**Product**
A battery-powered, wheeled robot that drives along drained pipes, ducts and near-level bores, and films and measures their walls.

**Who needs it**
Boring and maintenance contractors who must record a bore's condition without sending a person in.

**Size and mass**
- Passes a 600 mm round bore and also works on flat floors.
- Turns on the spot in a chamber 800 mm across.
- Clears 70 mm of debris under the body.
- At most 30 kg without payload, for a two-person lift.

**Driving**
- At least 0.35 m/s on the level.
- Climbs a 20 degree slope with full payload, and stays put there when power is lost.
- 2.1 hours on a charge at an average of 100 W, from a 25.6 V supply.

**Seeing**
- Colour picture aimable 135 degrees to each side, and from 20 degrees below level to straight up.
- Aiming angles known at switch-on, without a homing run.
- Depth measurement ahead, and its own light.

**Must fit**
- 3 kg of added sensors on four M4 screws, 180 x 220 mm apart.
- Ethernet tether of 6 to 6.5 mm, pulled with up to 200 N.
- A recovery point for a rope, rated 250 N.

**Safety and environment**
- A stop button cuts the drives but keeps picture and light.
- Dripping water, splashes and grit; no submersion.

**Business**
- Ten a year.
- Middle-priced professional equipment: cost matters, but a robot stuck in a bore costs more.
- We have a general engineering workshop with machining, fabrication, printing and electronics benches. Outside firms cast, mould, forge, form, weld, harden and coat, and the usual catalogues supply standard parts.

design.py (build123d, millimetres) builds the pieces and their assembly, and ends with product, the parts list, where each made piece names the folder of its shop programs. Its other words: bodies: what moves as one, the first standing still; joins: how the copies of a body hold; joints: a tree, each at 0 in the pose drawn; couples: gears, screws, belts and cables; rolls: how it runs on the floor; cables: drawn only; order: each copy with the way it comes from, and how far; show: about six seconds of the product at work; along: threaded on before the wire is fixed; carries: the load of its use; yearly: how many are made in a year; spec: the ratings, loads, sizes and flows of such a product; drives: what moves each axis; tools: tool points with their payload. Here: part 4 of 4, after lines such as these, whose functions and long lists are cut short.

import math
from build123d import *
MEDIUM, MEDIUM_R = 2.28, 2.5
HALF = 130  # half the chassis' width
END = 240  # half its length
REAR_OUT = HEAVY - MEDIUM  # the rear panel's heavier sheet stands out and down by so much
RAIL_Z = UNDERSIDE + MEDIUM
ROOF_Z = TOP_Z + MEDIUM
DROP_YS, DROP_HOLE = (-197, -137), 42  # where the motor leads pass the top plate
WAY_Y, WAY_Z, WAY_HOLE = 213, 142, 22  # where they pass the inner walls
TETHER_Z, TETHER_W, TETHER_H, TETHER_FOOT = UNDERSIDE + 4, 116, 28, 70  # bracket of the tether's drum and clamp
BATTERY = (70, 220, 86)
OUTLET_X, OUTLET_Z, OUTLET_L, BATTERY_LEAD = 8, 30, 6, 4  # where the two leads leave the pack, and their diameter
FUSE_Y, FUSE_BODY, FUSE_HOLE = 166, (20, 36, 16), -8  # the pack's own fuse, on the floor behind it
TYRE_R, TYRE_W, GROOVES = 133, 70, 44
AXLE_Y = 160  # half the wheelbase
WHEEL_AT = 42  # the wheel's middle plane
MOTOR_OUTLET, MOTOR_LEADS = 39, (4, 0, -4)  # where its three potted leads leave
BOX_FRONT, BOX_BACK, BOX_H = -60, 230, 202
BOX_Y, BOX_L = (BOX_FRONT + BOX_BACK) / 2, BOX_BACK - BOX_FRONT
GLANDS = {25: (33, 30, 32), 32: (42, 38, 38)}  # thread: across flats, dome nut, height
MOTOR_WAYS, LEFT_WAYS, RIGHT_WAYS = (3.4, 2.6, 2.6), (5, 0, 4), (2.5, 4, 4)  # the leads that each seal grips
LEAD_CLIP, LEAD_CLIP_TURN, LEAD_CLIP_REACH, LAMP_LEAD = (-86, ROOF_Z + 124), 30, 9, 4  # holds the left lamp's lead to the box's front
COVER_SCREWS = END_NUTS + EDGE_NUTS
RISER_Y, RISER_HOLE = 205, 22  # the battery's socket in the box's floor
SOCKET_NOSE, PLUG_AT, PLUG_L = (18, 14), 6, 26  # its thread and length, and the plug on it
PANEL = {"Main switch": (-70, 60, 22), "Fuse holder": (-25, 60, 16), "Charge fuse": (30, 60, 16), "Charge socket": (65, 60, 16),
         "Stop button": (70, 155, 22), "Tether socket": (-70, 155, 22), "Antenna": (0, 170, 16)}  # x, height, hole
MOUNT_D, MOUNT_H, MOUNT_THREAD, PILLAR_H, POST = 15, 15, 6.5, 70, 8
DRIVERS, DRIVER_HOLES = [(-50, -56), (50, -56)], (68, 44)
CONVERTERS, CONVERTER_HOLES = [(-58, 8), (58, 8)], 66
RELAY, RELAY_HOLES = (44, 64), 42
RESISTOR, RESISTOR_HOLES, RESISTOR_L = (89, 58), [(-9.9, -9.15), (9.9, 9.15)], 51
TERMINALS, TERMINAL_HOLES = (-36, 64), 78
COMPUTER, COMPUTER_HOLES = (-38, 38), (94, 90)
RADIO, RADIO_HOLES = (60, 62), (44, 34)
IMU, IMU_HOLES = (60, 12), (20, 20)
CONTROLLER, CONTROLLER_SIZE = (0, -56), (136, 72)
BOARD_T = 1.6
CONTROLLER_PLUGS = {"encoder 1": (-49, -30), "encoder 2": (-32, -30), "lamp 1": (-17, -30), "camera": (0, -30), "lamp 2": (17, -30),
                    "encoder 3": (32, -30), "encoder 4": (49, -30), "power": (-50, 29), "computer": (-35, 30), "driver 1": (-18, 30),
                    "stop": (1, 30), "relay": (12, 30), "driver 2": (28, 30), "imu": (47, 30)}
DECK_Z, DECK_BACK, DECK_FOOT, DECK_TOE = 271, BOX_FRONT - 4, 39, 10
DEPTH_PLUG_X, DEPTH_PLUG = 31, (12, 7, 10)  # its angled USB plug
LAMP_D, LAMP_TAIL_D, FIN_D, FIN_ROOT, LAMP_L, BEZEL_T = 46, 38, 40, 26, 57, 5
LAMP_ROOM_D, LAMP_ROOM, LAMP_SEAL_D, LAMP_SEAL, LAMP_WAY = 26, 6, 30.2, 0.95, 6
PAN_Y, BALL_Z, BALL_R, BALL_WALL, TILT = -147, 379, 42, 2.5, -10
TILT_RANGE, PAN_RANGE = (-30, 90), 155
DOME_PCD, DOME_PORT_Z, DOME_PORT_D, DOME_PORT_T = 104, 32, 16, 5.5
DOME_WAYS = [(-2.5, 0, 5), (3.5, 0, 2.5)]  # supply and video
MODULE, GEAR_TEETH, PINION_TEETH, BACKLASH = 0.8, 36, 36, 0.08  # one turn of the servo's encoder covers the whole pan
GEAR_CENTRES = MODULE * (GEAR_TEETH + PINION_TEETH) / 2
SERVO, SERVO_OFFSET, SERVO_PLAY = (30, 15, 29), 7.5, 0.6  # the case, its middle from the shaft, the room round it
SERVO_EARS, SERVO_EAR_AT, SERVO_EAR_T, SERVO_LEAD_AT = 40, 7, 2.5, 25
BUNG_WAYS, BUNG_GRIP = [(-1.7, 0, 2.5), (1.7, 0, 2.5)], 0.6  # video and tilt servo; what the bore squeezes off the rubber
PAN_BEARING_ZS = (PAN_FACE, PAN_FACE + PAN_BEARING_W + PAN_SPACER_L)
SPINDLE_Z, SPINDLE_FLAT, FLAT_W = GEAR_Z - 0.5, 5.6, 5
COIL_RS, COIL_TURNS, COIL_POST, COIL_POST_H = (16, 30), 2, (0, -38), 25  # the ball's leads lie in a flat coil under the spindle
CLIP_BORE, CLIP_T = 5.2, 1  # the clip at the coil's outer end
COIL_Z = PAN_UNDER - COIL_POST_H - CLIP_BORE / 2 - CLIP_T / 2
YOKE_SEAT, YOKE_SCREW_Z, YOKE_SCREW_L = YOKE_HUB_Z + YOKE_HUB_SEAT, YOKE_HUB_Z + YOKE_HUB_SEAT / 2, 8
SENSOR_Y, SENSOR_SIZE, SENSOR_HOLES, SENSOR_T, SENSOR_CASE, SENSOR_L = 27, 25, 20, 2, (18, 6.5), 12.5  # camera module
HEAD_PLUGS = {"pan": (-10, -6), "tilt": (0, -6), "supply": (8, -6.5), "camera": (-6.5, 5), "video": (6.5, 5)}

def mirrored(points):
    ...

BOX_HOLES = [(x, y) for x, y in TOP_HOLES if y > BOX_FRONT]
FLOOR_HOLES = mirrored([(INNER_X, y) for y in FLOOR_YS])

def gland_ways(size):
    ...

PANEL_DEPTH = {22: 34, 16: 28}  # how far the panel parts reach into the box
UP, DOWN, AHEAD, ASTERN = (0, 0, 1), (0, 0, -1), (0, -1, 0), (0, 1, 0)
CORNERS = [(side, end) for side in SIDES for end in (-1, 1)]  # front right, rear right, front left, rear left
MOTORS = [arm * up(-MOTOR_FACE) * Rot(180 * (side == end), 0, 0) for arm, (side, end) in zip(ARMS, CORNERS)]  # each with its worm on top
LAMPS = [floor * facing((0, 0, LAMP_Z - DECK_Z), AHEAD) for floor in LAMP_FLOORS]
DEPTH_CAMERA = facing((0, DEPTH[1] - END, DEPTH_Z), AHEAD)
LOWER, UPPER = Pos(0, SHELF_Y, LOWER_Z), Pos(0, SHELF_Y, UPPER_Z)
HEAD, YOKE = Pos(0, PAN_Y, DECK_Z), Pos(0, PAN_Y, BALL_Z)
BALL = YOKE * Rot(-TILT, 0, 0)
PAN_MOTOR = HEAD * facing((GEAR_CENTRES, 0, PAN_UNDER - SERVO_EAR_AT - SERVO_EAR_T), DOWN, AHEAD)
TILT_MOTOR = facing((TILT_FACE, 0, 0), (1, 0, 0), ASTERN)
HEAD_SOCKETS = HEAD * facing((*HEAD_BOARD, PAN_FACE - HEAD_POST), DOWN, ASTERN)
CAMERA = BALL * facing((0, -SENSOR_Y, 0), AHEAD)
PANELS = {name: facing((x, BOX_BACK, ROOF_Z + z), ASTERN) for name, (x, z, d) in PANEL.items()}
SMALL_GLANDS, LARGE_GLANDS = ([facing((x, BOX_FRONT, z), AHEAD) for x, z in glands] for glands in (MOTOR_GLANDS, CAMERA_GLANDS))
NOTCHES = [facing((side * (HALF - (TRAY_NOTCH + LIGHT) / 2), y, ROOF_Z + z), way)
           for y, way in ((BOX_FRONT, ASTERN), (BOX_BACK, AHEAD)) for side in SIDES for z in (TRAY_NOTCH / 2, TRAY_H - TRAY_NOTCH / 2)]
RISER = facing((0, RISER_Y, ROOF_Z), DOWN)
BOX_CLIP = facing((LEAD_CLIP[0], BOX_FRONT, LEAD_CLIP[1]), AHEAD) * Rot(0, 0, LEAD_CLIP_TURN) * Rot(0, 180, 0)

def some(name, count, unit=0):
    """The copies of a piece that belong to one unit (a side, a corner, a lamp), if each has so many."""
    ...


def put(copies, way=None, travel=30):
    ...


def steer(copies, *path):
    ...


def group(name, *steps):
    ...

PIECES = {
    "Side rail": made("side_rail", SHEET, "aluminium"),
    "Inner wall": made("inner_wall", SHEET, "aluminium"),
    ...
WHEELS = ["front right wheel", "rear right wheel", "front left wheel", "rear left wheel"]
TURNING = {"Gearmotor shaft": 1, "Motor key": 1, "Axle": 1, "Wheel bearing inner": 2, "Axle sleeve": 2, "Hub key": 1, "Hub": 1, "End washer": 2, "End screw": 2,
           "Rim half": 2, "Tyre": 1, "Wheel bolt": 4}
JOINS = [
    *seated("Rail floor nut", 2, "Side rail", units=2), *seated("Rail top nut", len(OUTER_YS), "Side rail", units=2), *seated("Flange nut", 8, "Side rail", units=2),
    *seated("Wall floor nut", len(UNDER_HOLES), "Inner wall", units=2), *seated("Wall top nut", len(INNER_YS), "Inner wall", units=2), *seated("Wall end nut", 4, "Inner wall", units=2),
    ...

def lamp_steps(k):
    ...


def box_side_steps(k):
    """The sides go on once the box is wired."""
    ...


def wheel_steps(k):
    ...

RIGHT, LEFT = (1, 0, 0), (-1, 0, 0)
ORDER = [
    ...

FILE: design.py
    group("ball camera", put("Dome-1"), put(some("Dome insert", 3) + some("Pan plate insert", 4), DOWN, 60), put("@pan drive", DOWN, 70), put(some("Pan plate screw", 4), DOWN, 60),
          put("@ball", UP, 70), put("Pan gear-1", DOWN, 50), put("Gear set screw-1", ASTERN, 60), put("Coil clip-1", DOWN), put("Coil clip screw-1", DOWN), put("Dome grommet-1", ASTERN)),
    group("depth camera", put("Camera bracket-1"), put(some("Camera stud", 2), UP, 50), put(["Depth camera-1", "Depth camera face-1", *some("Depth camera lens", 4)], AHEAD, 40),
          put(some("Depth camera screw", 2), ASTERN)),
    group("deck", put("Deck-1"), steer(some("Lamp foot nut", 4), (0, 0, -6), (0, -100, 0)), put("Base plate-1", UP), put("@ball camera", UP), put(some("Dome screw", 3), DOWN, 90),
          put(some("Camera spacer", 2), UP, 160), put("@depth camera", UP, 160), put(some("Camera nut", 2), DOWN, 90), put("Bay window-1", DOWN, 90)),
    *(lamp_steps(k) for k in range(2)),
    group("floor", put("Floor-1"), put([*some("Stop nut", 4), "Fuse nut-1"], DOWN), put([*some("Battery stop", 2), "Battery fuse-1"], UP), put([*some("Stop screw", 4), "Fuse screw-1"], UP, 40),
          put("Battery-1", UP, 40), {"put": some("Battery strap", 2), "in_place": "wound"}),
    group("cover", put("Box cover-1"), put(some("Payload nut", 4), DOWN)),

    put("@side 1"), put("@side 2", LEFT, 60), put("@rear", ASTERN, 40),
    put(some("Face screw", 2, 1) + some("Face screw", 2, 3), ASTERN, 60), put(some("Lip screw", 2, 1) + some("Lip screw", 2, 3), DOWN),
    put("@top", UP), put(some("Top screw", 2), UP), put("@box", UP, 40), put(some("Box screw", len(BOX_HOLES)), UP, 220),
    put("@power", UP, 200), put(some("Pillar", 4), UP, 200), put("@computing", UP, 130), put(some("Pillar screw", 4), UP, 130),
    steer(["@deck"], (0, 0, 8), (0, -190, 0)), put(some("Deck screw", 4), UP, 240),
    *(step for k in range(2) for step in (put(f"@lamp {k + 1}", UP, 160), put(some("Lamp foot screw", 2, k), UP, 160))),
    put("@floor", DOWN, 110), put(some("Floor screw", len(FLOOR_HOLES)), DOWN),
    steer(["Battery plug-1"], (0, 0, -10), (0, 60, 0)),  # through the hatch: the leads are dead until then, and the floor drops with the plug off
    *(step for k in range(2) for step in box_side_steps(k)), {"put": some("Corner seal", len(NOTCHES)), "in_place": "poured"},
    put("Box gasket-1", UP), put(some("Cover spacer", len(COVER_SCREWS)), UP), put("@cover", UP), put(some("Cover screw", len(COVER_SCREWS)), UP),
    *(step for k in range(4) for step in wheel_steps(k)),
]


# ================================================================ harness
RED, DARK, PALE, LIME = "#b3262c plastic", "black rubber", "#c9c9c4 plastic", "#b9c93a plastic"


def lead(d, finish, *corners, bend=4.5):
    """A cable along its corners, each rounded to so many diameters if there is room. A word among them names the body that carries the rest."""
    bodies, points, body = [], [], "frame"
    for corner in corners:
        if isinstance(corner, str):
            body = corner
        else:
            bodies.append(body)
            points.append(Vector(*corner))
    legs = [b - a for a, b in zip(points, points[1:])]
    ways = [leg.normalized() for leg in legs]
    turns = [0, *(math.tan(math.radians(a.get_angle(b)) / 2) for a, b in zip(ways, ways[1:])), 0]
    room = [leg.length / max(a + b, 1e-6) for leg, a, b in zip(legs, turns, turns[1:])]
    through = [(bodies[0], points[0], ways[0])]
    for k in range(1, len(legs)):
        back = turns[k] * min(bend * d, room[k - 1], room[k])
        through += [(bodies[k], points[k] - ways[k - 1] * back, ways[k - 1]), (bodies[k], points[k] + ways[k] * back, ways[k])]
    through.append((bodies[-1], points[-1], ways[-1]))
    kept = [b for a, b in zip(through, through[1:-1]) if (b[1] - a[1]).length > 0.5 and (b[1] - points[-1]).length > 0.5]
    return {"d": d, "finish": finish, "through": [[body, [round(v, 2) for v in at], [round(v, 3) for v in way]] for body, at, way in (through[0], *kept, through[-1])]}


def on(place, *point):
    return tuple((place * Pos(*point)).position)


def rise(point, z):
    """From a socket straight up to z."""
    return [point, (point[0], point[1], z)]


def fall(point, z):
    return rise(point, z)[::-1]


def gland_way(place, size, k):
    """Through a gland, from inside the box outward."""
    return [on(place, *gland_ways(size)[k], z) for z in (-12, GLANDS[size][2] + 1)]


def inside_of(name, dx=0, lower=0):
    return on(PANELS[name], dx, lower, -PANEL_DEPTH[PANEL[name][2]])


def ahead(point, by):
    return (point[0], point[1] - by, point[2])


def plug(name):
    x, y = CONTROLLER_PLUGS[name]
    return on(UPPER, CONTROLLER[0] + x, CONTROLLER[1] + y, POST + BOARD_T + 7)


def head_plug(name):
    """From below into a socket of the head board."""
    return [on(HEAD_SOCKETS, *HEAD_PLUGS[name], BOARD_T + z) for z in (14.5, 6)]


def pole(k, plus):
    return on(LOWER, TERMINALS[0] - 28 + 8 * k, TERMINALS[1] + (7 if plus else -7), MEDIUM + 14)


def relay_pin(x, y):
    return on(LOWER, RELAY[0] + x, RELAY[1] + y, MEDIUM + 28)


def resistor_lug(end):
    return on(LOWER, RESISTOR[0], RESISTOR[1] + end * (RESISTOR_L / 2 - 2), MEDIUM + 9)


def driver_pin(k, x, y=20, z=12):
    return on(LOWER, DRIVERS[k][0] + x, DRIVERS[k][1] + y, POST + z)


def converter_pin(k, x, y):
    return on(LOWER, CONVERTERS[k][0] + x, CONVERTERS[k][1] + y, MEDIUM + 14)


def port(x, end):
    return on(UPPER, COMPUTER[0] + x, COMPUTER[1] + end * 41, POST + 16)


def radio_pin(x, y=-16, z=12):
    return on(UPPER, RADIO[0] + x, RADIO[1] + y, POST + z)


def bridge(d, finish, a, b, z):
    return lead(d, finish, *rise(a, z), *fall(b, z))


def upstairs(d, finish, a, low, edge, high, b):
    """From the power tray round the computer tray's edge."""
    return lead(d, finish, *rise(a, low), (*edge, low), (*edge, high), *fall(b, high))


# From the front grommet toward the inner walls, with slack loops in the channel: red, black, encoder
FRONT_LOOPS = {
    1: [[(13, -201, 183), (24, -226, 166), (25, -232, 99), (-24, -230, 97), (-24, -204, 110), (8, -204, 126)],
        [(9, -191, 180), (26, -186, 164), (4, -190, 146)],
        [(4, -196, 178), (2, -200, 160)]],
    -1: [[(5, -207, 183), (12, -232, 168), (14, -236, 120), (-12, -232, 122)],
         [(-9, -191, 184), (-24, -208, 174), (4, -222, 166), (9, -222, 128), (6, -218, 104), (-8, -212, 112)],
         [(-4, -204, 189), (-4, -228, 187), (-33, -228, 188), (-32, -204, 170), (0, -197, 158)]]}


def motor_leads(k):
    """A motor's two power wires and the four-core lead of its Hall sensors. They are potted in it and have no joint before they are inside the box:
    through one gland, the top plate and the inner wall."""
    side, end = CORNERS[k]
    n = (3, 2, 0, 1)[k]
    leads = []
    for wire, (finish, way) in enumerate(((RED, 1), (DARK, 2), (LIME if n == 0 else PALE, 0))):
        entry, mouth = gland_way(SMALL_GLANDS[n], 25, way)
        outlet, bend = (on(MOTORS[k], -MOTOR_OUTLET - by, -MOTOR_LEADS[wire], 0) for by in (0, WAY_Y - AXLE_Y - MOTOR_OUTLET + 1))
        if way:
            pin = driver_pin(n // 2, -12 + 16 * (n % 2) + 8 * wire, -24, 7)
            start = [pin, ahead(pin, 9), ahead(entry, -9)]
        else:
            start = [*rise(plug(f"encoder {n + 1}"), 316), (entry[0], -34, 316), (entry[0], -34, entry[2])]
        if end < 0:
            loop = FRONT_LOOPS[side][wire]
            run = [ahead(mouth, 10), (mouth[0] + side * (14, 0, 0)[wire], -128, (220, 230, 236)[wire]), (*loop[0][:2], (224, 218, 231)[wire]), *loop, (side * (14, 14, 6)[wire], *bend[1:])]
        else:
            x, y = side * (12, 8, 4)[wire], DROP_YS[1] + (0, 8, -6)[wire]
            run = [ahead(mouth, 10), (x, y, (230, 224, 234)[wire]), (x, y, 181), (x, 150, 181), (side * 8, 182, bend[2] + 10), (side * 18, *bend[1:])]
        leads.append(lead(MOTOR_WAYS[way], finish, *start, entry, mouth, *run, bend, outlet, bend=9))
    return leads


def outward(start, z, gland, way):
    """From a socket on the computer tray up to a camera gland, and out."""
    entry, mouth = gland_way(LARGE_GLANDS[gland], 32, way)
    return [*rise(start, z), ahead(entry, -14), entry, mouth]


def through_pan(way, z):
    """Down the spindle, whose bungs grip the lead, and round the coil at height z to the clip. The coil winds and unwinds like a clock spring, so the lead bends and doesn't twist."""
    (x, _, _), (inner, outer), steps = BUNG_WAYS[way], COIL_RS, 8 * COIL_TURNS
    corner = lambda k: ((inner + (outer - inner) * k / steps) / math.cos(math.pi / 8), math.radians(-90 - 45 * k))
    coil = [on(HEAD, r * math.cos(a), r * math.sin(a), z) for r, a in (corner(k + 0.5) for k in range(2, steps))]
    return [on(YOKE, x, 0, -15.2), on(YOKE, x, 0, YOKE_SEAT - 1), on(HEAD, x, 0, SPINDLE_Z), "frame", on(HEAD, x, 0, z),
            on(HEAD, x, -inner, z), on(HEAD, -inner - 1.5, -inner, z), *coil, on(HEAD, -16, -outer, z)]


def battery_lead(side):
    """The slack bow up to the plug."""
    return [(26 * side, RISER_Y + 12, 106), (22 * side, RISER_Y + 8, 126), (3 * side, RISER_Y, 138), on(RISER, 3 * side, 0, PLUG_AT + PLUG_L)]


(SUPPLY_X, _, _), (VIDEO_X, _, _) = DOME_WAYS
OUTLETS = [[(x, BATTERY[1] / 2 + OUTLET_L + y, RAIL_Z + z) for y in (0, 12)] for x, z in mirrored([(OUTLET_X, OUTLET_Z)])]
FUSE_ENDS = [[(OUTLET_X, FUSE_Y + end * (FUSE_BODY[1] / 2 + y), RAIL_Z + FUSE_BODY[2] / 2) for y in (0, 12)] for end in (-1, 1)]
RISER_PINS = [on(RISER, x, 0, -PANEL_DEPTH[RISER_HOLE]) for x in (4, -4)]
SERVO_LEAD = (SERVO_OFFSET + SERVO[0] / 2, 0, -SERVO_LEAD_AT)
LAMP_TAILS = [[on(lamp, 0, 0, z) for z in (-36, -22, LAMP_L - LAMP_ROOM)] for lamp in LAMPS]

CABLES = [
    # battery, its own fuse and its plug
    lead(BATTERY_LEAD, RED, *OUTLETS[0], *FUSE_ENDS[0][::-1]),
    lead(BATTERY_LEAD, RED, *FUSE_ENDS[1], *battery_lead(1)),
    lead(BATTERY_LEAD, DARK, *OUTLETS[1], (-20, 142, 96), (-20, 200, 96), *battery_lead(-1)),
    # main fuse and main switch
    lead(3.6, RED, *rise(RISER_PINS[0], ROOF_Z + PANEL["Fuse holder"][1]), (4, 176, ROOF_Z + PANEL["Fuse holder"][1]), ahead(inside_of("Fuse holder", 3), 26), inside_of("Fuse holder", 3)),
    lead(3.6, RED, inside_of("Fuse holder", -3), ahead(inside_of("Fuse holder", -3), 22), ahead(inside_of("Main switch", 4), 16), inside_of("Main switch", 4)),
    lead(3.6, RED, inside_of("Main switch", -4), ahead(inside_of("Main switch", -4), 16), *fall(pole(0, True), ROOF_Z + PANEL["Main switch"][1])),
    bridge(3.6, DARK, RISER_PINS[1], pole(7, False), 274),
    # charging: behind the main fuse, and through its own
    lead(3.6, RED, inside_of("Fuse holder", -1, 4), ahead(inside_of("Fuse holder", -1, 8), 18), ahead(inside_of("Charge fuse", -3, 8), 18), inside_of("Charge fuse", -3)),
    lead(2.4, RED, inside_of("Charge fuse", 3), ahead(inside_of("Charge fuse", 3), 12), ahead(inside_of("Charge socket", -3), 12), inside_of("Charge socket", -3)),
    lead(2.4, DARK, inside_of("Charge socket", 3), ahead(inside_of("Charge socket", 3), 22), (40, 166, 280), (-64, 166, 280), *fall(pole(0, False), 280)),
    # relay, motor drivers and brake resistor
    bridge(3.6, RED, pole(7, True), relay_pin(-8, 8), 262),
    *(bridge(3.6, RED, relay_pin(-8 + 16 * k, -8), driver_pin(k, -18), 266) for k in range(2)),
    *(bridge(3.6, DARK, pole(1 + 5 * k, False), driver_pin(k, -10), 258) for k in range(2)),
    bridge(3, RED, relay_pin(8, 0), resistor_lug(-1), 258),
    bridge(3, DARK, resistor_lug(1), pole(4, False), 280),
    # converters and controller
    *(bridge(2, finish, pole(2 + 3 * k, plus), converter_pin(k, -8 if plus else 8, 18), 252 if plus else 247) for k in range(2) for plus, finish in ((True, RED), (False, DARK))),
    *(upstairs(2, finish, pole(3, plus), 271, (-114, 110 + 4 * plus), 326 + 3 * plus, on(Pos(plug("power")), -2 if plus else 2, 0, 4)) for plus, finish in ((True, RED), (False, DARK))),
    *(upstairs(2, finish, converter_pin(k, x, -18), 262 + x / 4, (114 * (2 * k - 1), 80 + x / 2), 334 + x / 4, (port(-34 + x / 4, -1), radio_pin(8 + x / 4))[k])
      for k in range(2) for x, finish in ((-8, RED), (8, DARK))),
    # stop circuit and signals
    lead(3, PALE, inside_of("Stop button"), ahead(inside_of("Stop button"), 20), *fall(plug("stop"), ROOF_Z + PANEL["Stop button"][1])),
    upstairs(3, PALE, relay_pin(8, 8), 268, (114, 130), 324, plug("relay")),
    *(upstairs(3, PALE, driver_pin(k, 14, z=9), 274, (116 * (2 * k - 1), 40), 318, plug(f"driver {k + 1}")) for k in range(2)),
    bridge(3, PALE, plug("imu"), on(UPPER, IMU[0], IMU[1] - 9, POST + 8), 314),
    bridge(3, DARK, plug("computer"), port(12, -1), 322),
    bridge(4, "blue plastic", radio_pin(-8), port(28, 1), 336),
    lead(4, "blue plastic", inside_of("Tether socket"), *fall(port(-32, 1), ROOF_Z + PANEL["Tether socket"][1])),
    lead(2.5, DARK, inside_of("Antenna"), ahead(inside_of("Antenna"), 16), *fall(radio_pin(0, 16, 8), ROOF_Z + PANEL["Antenna"][1])),
    # wheel motors
    *(wire for k in range(4) for wire in motor_leads(k)),
    # lamps, each with a slack loop
    lead(LAMP_LEAD, DARK, *outward(plug("lamp 1"), 330, 0, 2), (-83, -116, 360), (-56, -116, 364), (-24, -98, 362),
         *(on(BOX_CLIP, x, LEAD_CLIP_REACH, -LAMP_LEAD / 2 - CLIP_T) for x in (-72, 24)), (-108, -94, 304), (-70, -120, 298), *LAMP_TAILS[0], bend=8),
    lead(LAMP_LEAD, DARK, *outward(plug("lamp 2"), 330, 1, 2), (93, -120, 360), (112, -122, 314), (152, -112, 334), (182, -108, 314), (193, -108, 281), (120, -116, 276), (82, -116, 296), *LAMP_TAILS[1], bend=10),
    # depth camera
    lead(4, DARK, *outward(port(32, -1), 356, 1, 1), (83, -118, 360), (60, -140, 352), (58, -200, 328),
         *(on(DEPTH_CAMERA, DEPTH_PLUG_X + x, 0, 3 - DEPTH_PLUG[2]) for x in (25, DEPTH_PLUG[0] / 2)), bend=8),
    # ball camera: supply with the servos' bus, and video, from the box to the head board
    lead(5, DARK, *outward(plug("camera"), 345, 0, 0), (-88, -118, 368.5), (-52, -122, 374), (-16, -80, 370), (SUPPLY_X, -66, 340), (SUPPLY_X, -66, DECK_Z + DOME_PORT_Z),
         on(HEAD, SUPPLY_X, 52, DOME_PORT_Z), on(HEAD, SUPPLY_X, 36, DOME_PORT_Z), *(on(HEAD_SOCKETS, HEAD_PLUGS["supply"][0] + x, HEAD_PLUGS["supply"][1], BOARD_T + 3) for x in (22, 5))),
    lead(2.5, DARK, *outward(port(22, -1), 364, 1, 0), (88, -112, 368.5), (106, -108, 340), (112, -98, 277), (172, -100, 277), (203, -104, 293), (214, -90, 276), (190, -78, 268),
         (130, -72, 276), (40, -72, 280), (VIDEO_X, -70, DECK_Z + DOME_PORT_Z), on(HEAD, VIDEO_X, 44, DOME_PORT_Z), on(HEAD, -4, 32, 18), *head_plug("video"), bend=6),
    # pan servo and tilt servo (three cores each) and camera, to the head board; the camera's lead loops over the tilt axis
    lead(2.5, DARK, on(PAN_MOTOR, *SERVO_LEAD), ahead(on(PAN_MOTOR, *SERVO_LEAD), 7), on(HEAD, 36, -35, 45), on(HEAD, 35, -37, 22), on(HEAD, 14, -46, 21), on(HEAD, -22, -45, 20), *head_plug("pan")),
    lead(2.5, DARK, "pan head", on(YOKE * TILT_MOTOR, *SERVO_LEAD), on(YOKE, -5, 30.2, 0), on(YOKE, -5, 30.2, -15.2), *through_pan(1, COIL_Z + 1.25),
         on(HEAD, -46, -24, 17), on(HEAD, -48, -6, 17.4), *head_plug("tilt"), bend=14),
    lead(2.5, DARK, "ball", on(CAMERA, -6, 0, -SENSOR_CASE[1]), on(CAMERA, -6, 0, -15), on(BALL, -14, -9, 17), "pan head", on(YOKE, -14, 15, 15), on(YOKE, -14, 15, -14),
         *through_pan(0, COIL_Z - 1.25), on(HEAD, -31, -19, 12), *head_plug("camera"), bend=14),
]

product = {
    "name": "Wheeled pipe inspection robot",
    "yearly": 10,
    "pieces": PIECES,
    "bodies": {
        "frame": ["Top plate-1"],
        **{wheel: [copy for name, count in TURNING.items() for copy in some(name, count, k)] for k, wheel in enumerate(WHEELS)},
        "pan pinion": ["Pan motor shaft-1", "Pan pinion-1", *some("Pinion screw", 4)],
        "pan head": ["Pan spindle-1", *some("Spindle bung", 2), *some("Pan bearing inner", 2), "Pan spacer-1", "Pan gear-1", "Gear set screw-1", "Yoke-1",
                     *some("Yoke insert", 4), "Yoke hub-1", *some("Yoke screw", 4), *some("Yoke set screw", 2), "Tilt motor-1", *some("Tilt motor screw", 2), "Pivot pin-1", "Tilt bearing inner-1"],
        "ball": ["Ball front-1", "Ball back-1", "Tilt motor shaft-1", "Tilt horn-1", *some("Horn screw", 2), "Tilt bearing outer-1", *some("Ball insert", 4), *some("Ball screw", 4), "Camera module-1",
                 *some("Camera insert", 4), *some("Camera screw", 4), "Lens window-1", "Lens ring-1"],
    },
    "joins": JOINS,

    "joints": [
        *({"name": wheel, "type": "hinge", "on": "frame", "moves": wheel, "at": [side * (HALF + WHEEL_AT), end * AXLE_Y, TYRE_R], "axis": [1, 0, 0]}
          for wheel, (side, end) in zip(WHEELS, CORNERS)),
        {"name": "pan", "type": "hinge", "on": "frame", "moves": "pan head", "at": [0, PAN_Y, DECK_Z + PAN_BEARING_ZS[1]], "axis": [0, 0, 1], "range": [-PAN_RANGE, PAN_RANGE]},
        {"name": "pan pinion", "type": "hinge", "on": "frame", "moves": "pan pinion", "at": [GEAR_CENTRES, PAN_Y, DECK_Z + DOME_PORT_Z], "axis": [0, 0, 1]},
        {"name": "tilt", "type": "hinge", "on": "pan head", "moves": "ball", "at": [0, PAN_Y, BALL_Z], "axis": [-1, 0, 0], "range": [limit - TILT for limit in TILT_RANGE]},
    ],
    "couples": [{"follows": "pan pinion", "drive": "pan", "ratio": -GEAR_TEETH / PINION_TEETH, "between": ["Pan pinion-1", "Pan gear-1"]}],
    "drives": [
        *({"joint": wheel, "by": [f"Gearmotor-{k + 1}", f"Gearmotor shaft-{k + 1}"], "rated": 5, "peak": 10, "speed": 180} for k, wheel in enumerate(WHEELS)),
        {"joint": "pan", "by": ["Pan motor-1", "Pan motor shaft-1"], "rated": 0.12, "peak": 0.36, "speed": 45},
        {"joint": "tilt", "by": ["Tilt motor-1", "Tilt motor shaft-1"], "rated": 0.13, "peak": 0.4, "speed": 60},
    ],
    "rolls": {"along": [0, -1, 0], "wheels": [[wheel, f"Tyre-{k + 1}"] for k, wheel in enumerate(WHEELS)]},
    "tools": [{"on": "Box cover-1", "at": [0, BOX_Y, ROOF_Z + BOX_H], "payload_kg": 3}, {"on": "Lens ring-1", "at": list((BALL * Pos(0, -BALL_R, 0)).position), "payload_kg": 0}],
    "carries": [{"on": ["Box cover-1"], "newtons": 30}],
    # Supply rails
    #   25.6 V, 25 A: battery, its 30 A fuse and plug (4 mm2), main fuse, main switch, terminal block (2.5 mm2); the charge socket joins behind the main fuse, through a 7.5 A fuse
    #   25.6 V, 16 A peak: terminal block, drive relay, two motor drivers, four gearmotors (a channel each; 2.1 A rated, limited to 4 A; 1.5 mm2).
    #     The motor's 0.18 N m gives 5 N m through 62:1 at 45%, and the limit 10 N m
    #   25.6 V, 1.2 A: 5 A blade fuse, controller board, two lamps (0.2 A each, on a quick 0.5 A fuse each), the four motors' Hall sensors (through 1.5 kohm each, 17 mA in a short),
    #     and behind the stop button the relay's coil
    #   12 V, 5 A: 5 A blade fuse, computer converter, computer and the fan on its heat sink; its USB ports feed depth camera and ball camera
    #   5 V, 3 A: 5 A blade fuse, radio converter, radio
    #   5 V, 1 A: the controller board's first regulator and the microcontroller, whose 3.3 V feeds the inertial sensor and stays in the box
    #   5 V, 2 A: its second regulator, behind a fuse of its own, head board and both servos (1 A each at stall); a short in the head leaves the robot able to drive
    # Signals
    #   the controller board gives each of the four driver channels its own PWM and direction line, and switches lamps and relay
    #   the Hall sensors end on it, each line behind 10 kohm and a clamp that bear the battery's voltage; so do inertial sensor and stop button
    #   both servos take their angle from it, and report their absolute encoders, over one bus wire
    #   controller board, both cameras, radio and tether socket end on the computer
    # Stop button, main switch, a flat battery or a controller reset drop the relay, which cuts the drivers off and lays the brake resistor across them.
    # The worms (4.4 degrees of lead) then lock the wheels; a slope of 20 degrees with the payload asks 2.9 N m of each.
    # Leads of several cores are drawn as one, and without their plugs and lugs
    "cables": CABLES,
    "order": ORDER,
    "show": [
        {"light": True, "seconds": 0.5},
        {"move": {"roll": 400, "pan": 60}, "seconds": 1.5},
        {"move": {"pan": 10, "tilt": 70}, "seconds": 1.3},
        {"move": {"roll": 700, "pan": -55, "tilt": 10}, "seconds": 1.5},
        {"move": {"roll": 1050, "pan": 0, "tilt": 0}, "seconds": 1.3},
    ],
    "spec": {"grams": 20000, "size": [2 * (HALF + WHEEL_AT) + TYRE_W, AXLE_Y + TYRE_R + END + REAR_OUT + TETHER_FOOT, BALL_Z + BALL_R], "volts": 25.6, "watts": 100, "run_hours": 2.1,
             "loads": [{"on": "Recovery eye-1", "newtons": 375, "way": [0, 1, 0]}, {"on": "Tether drum-1", "newtons": 200, "way": [0, 1, 0]},
                       {"on": "Tether clamp-1", "newtons": 15, "way": [1, 0, 0]},
                       *({"joint": wheel, "newton_metres": 10} for wheel in WHEELS)]},
}
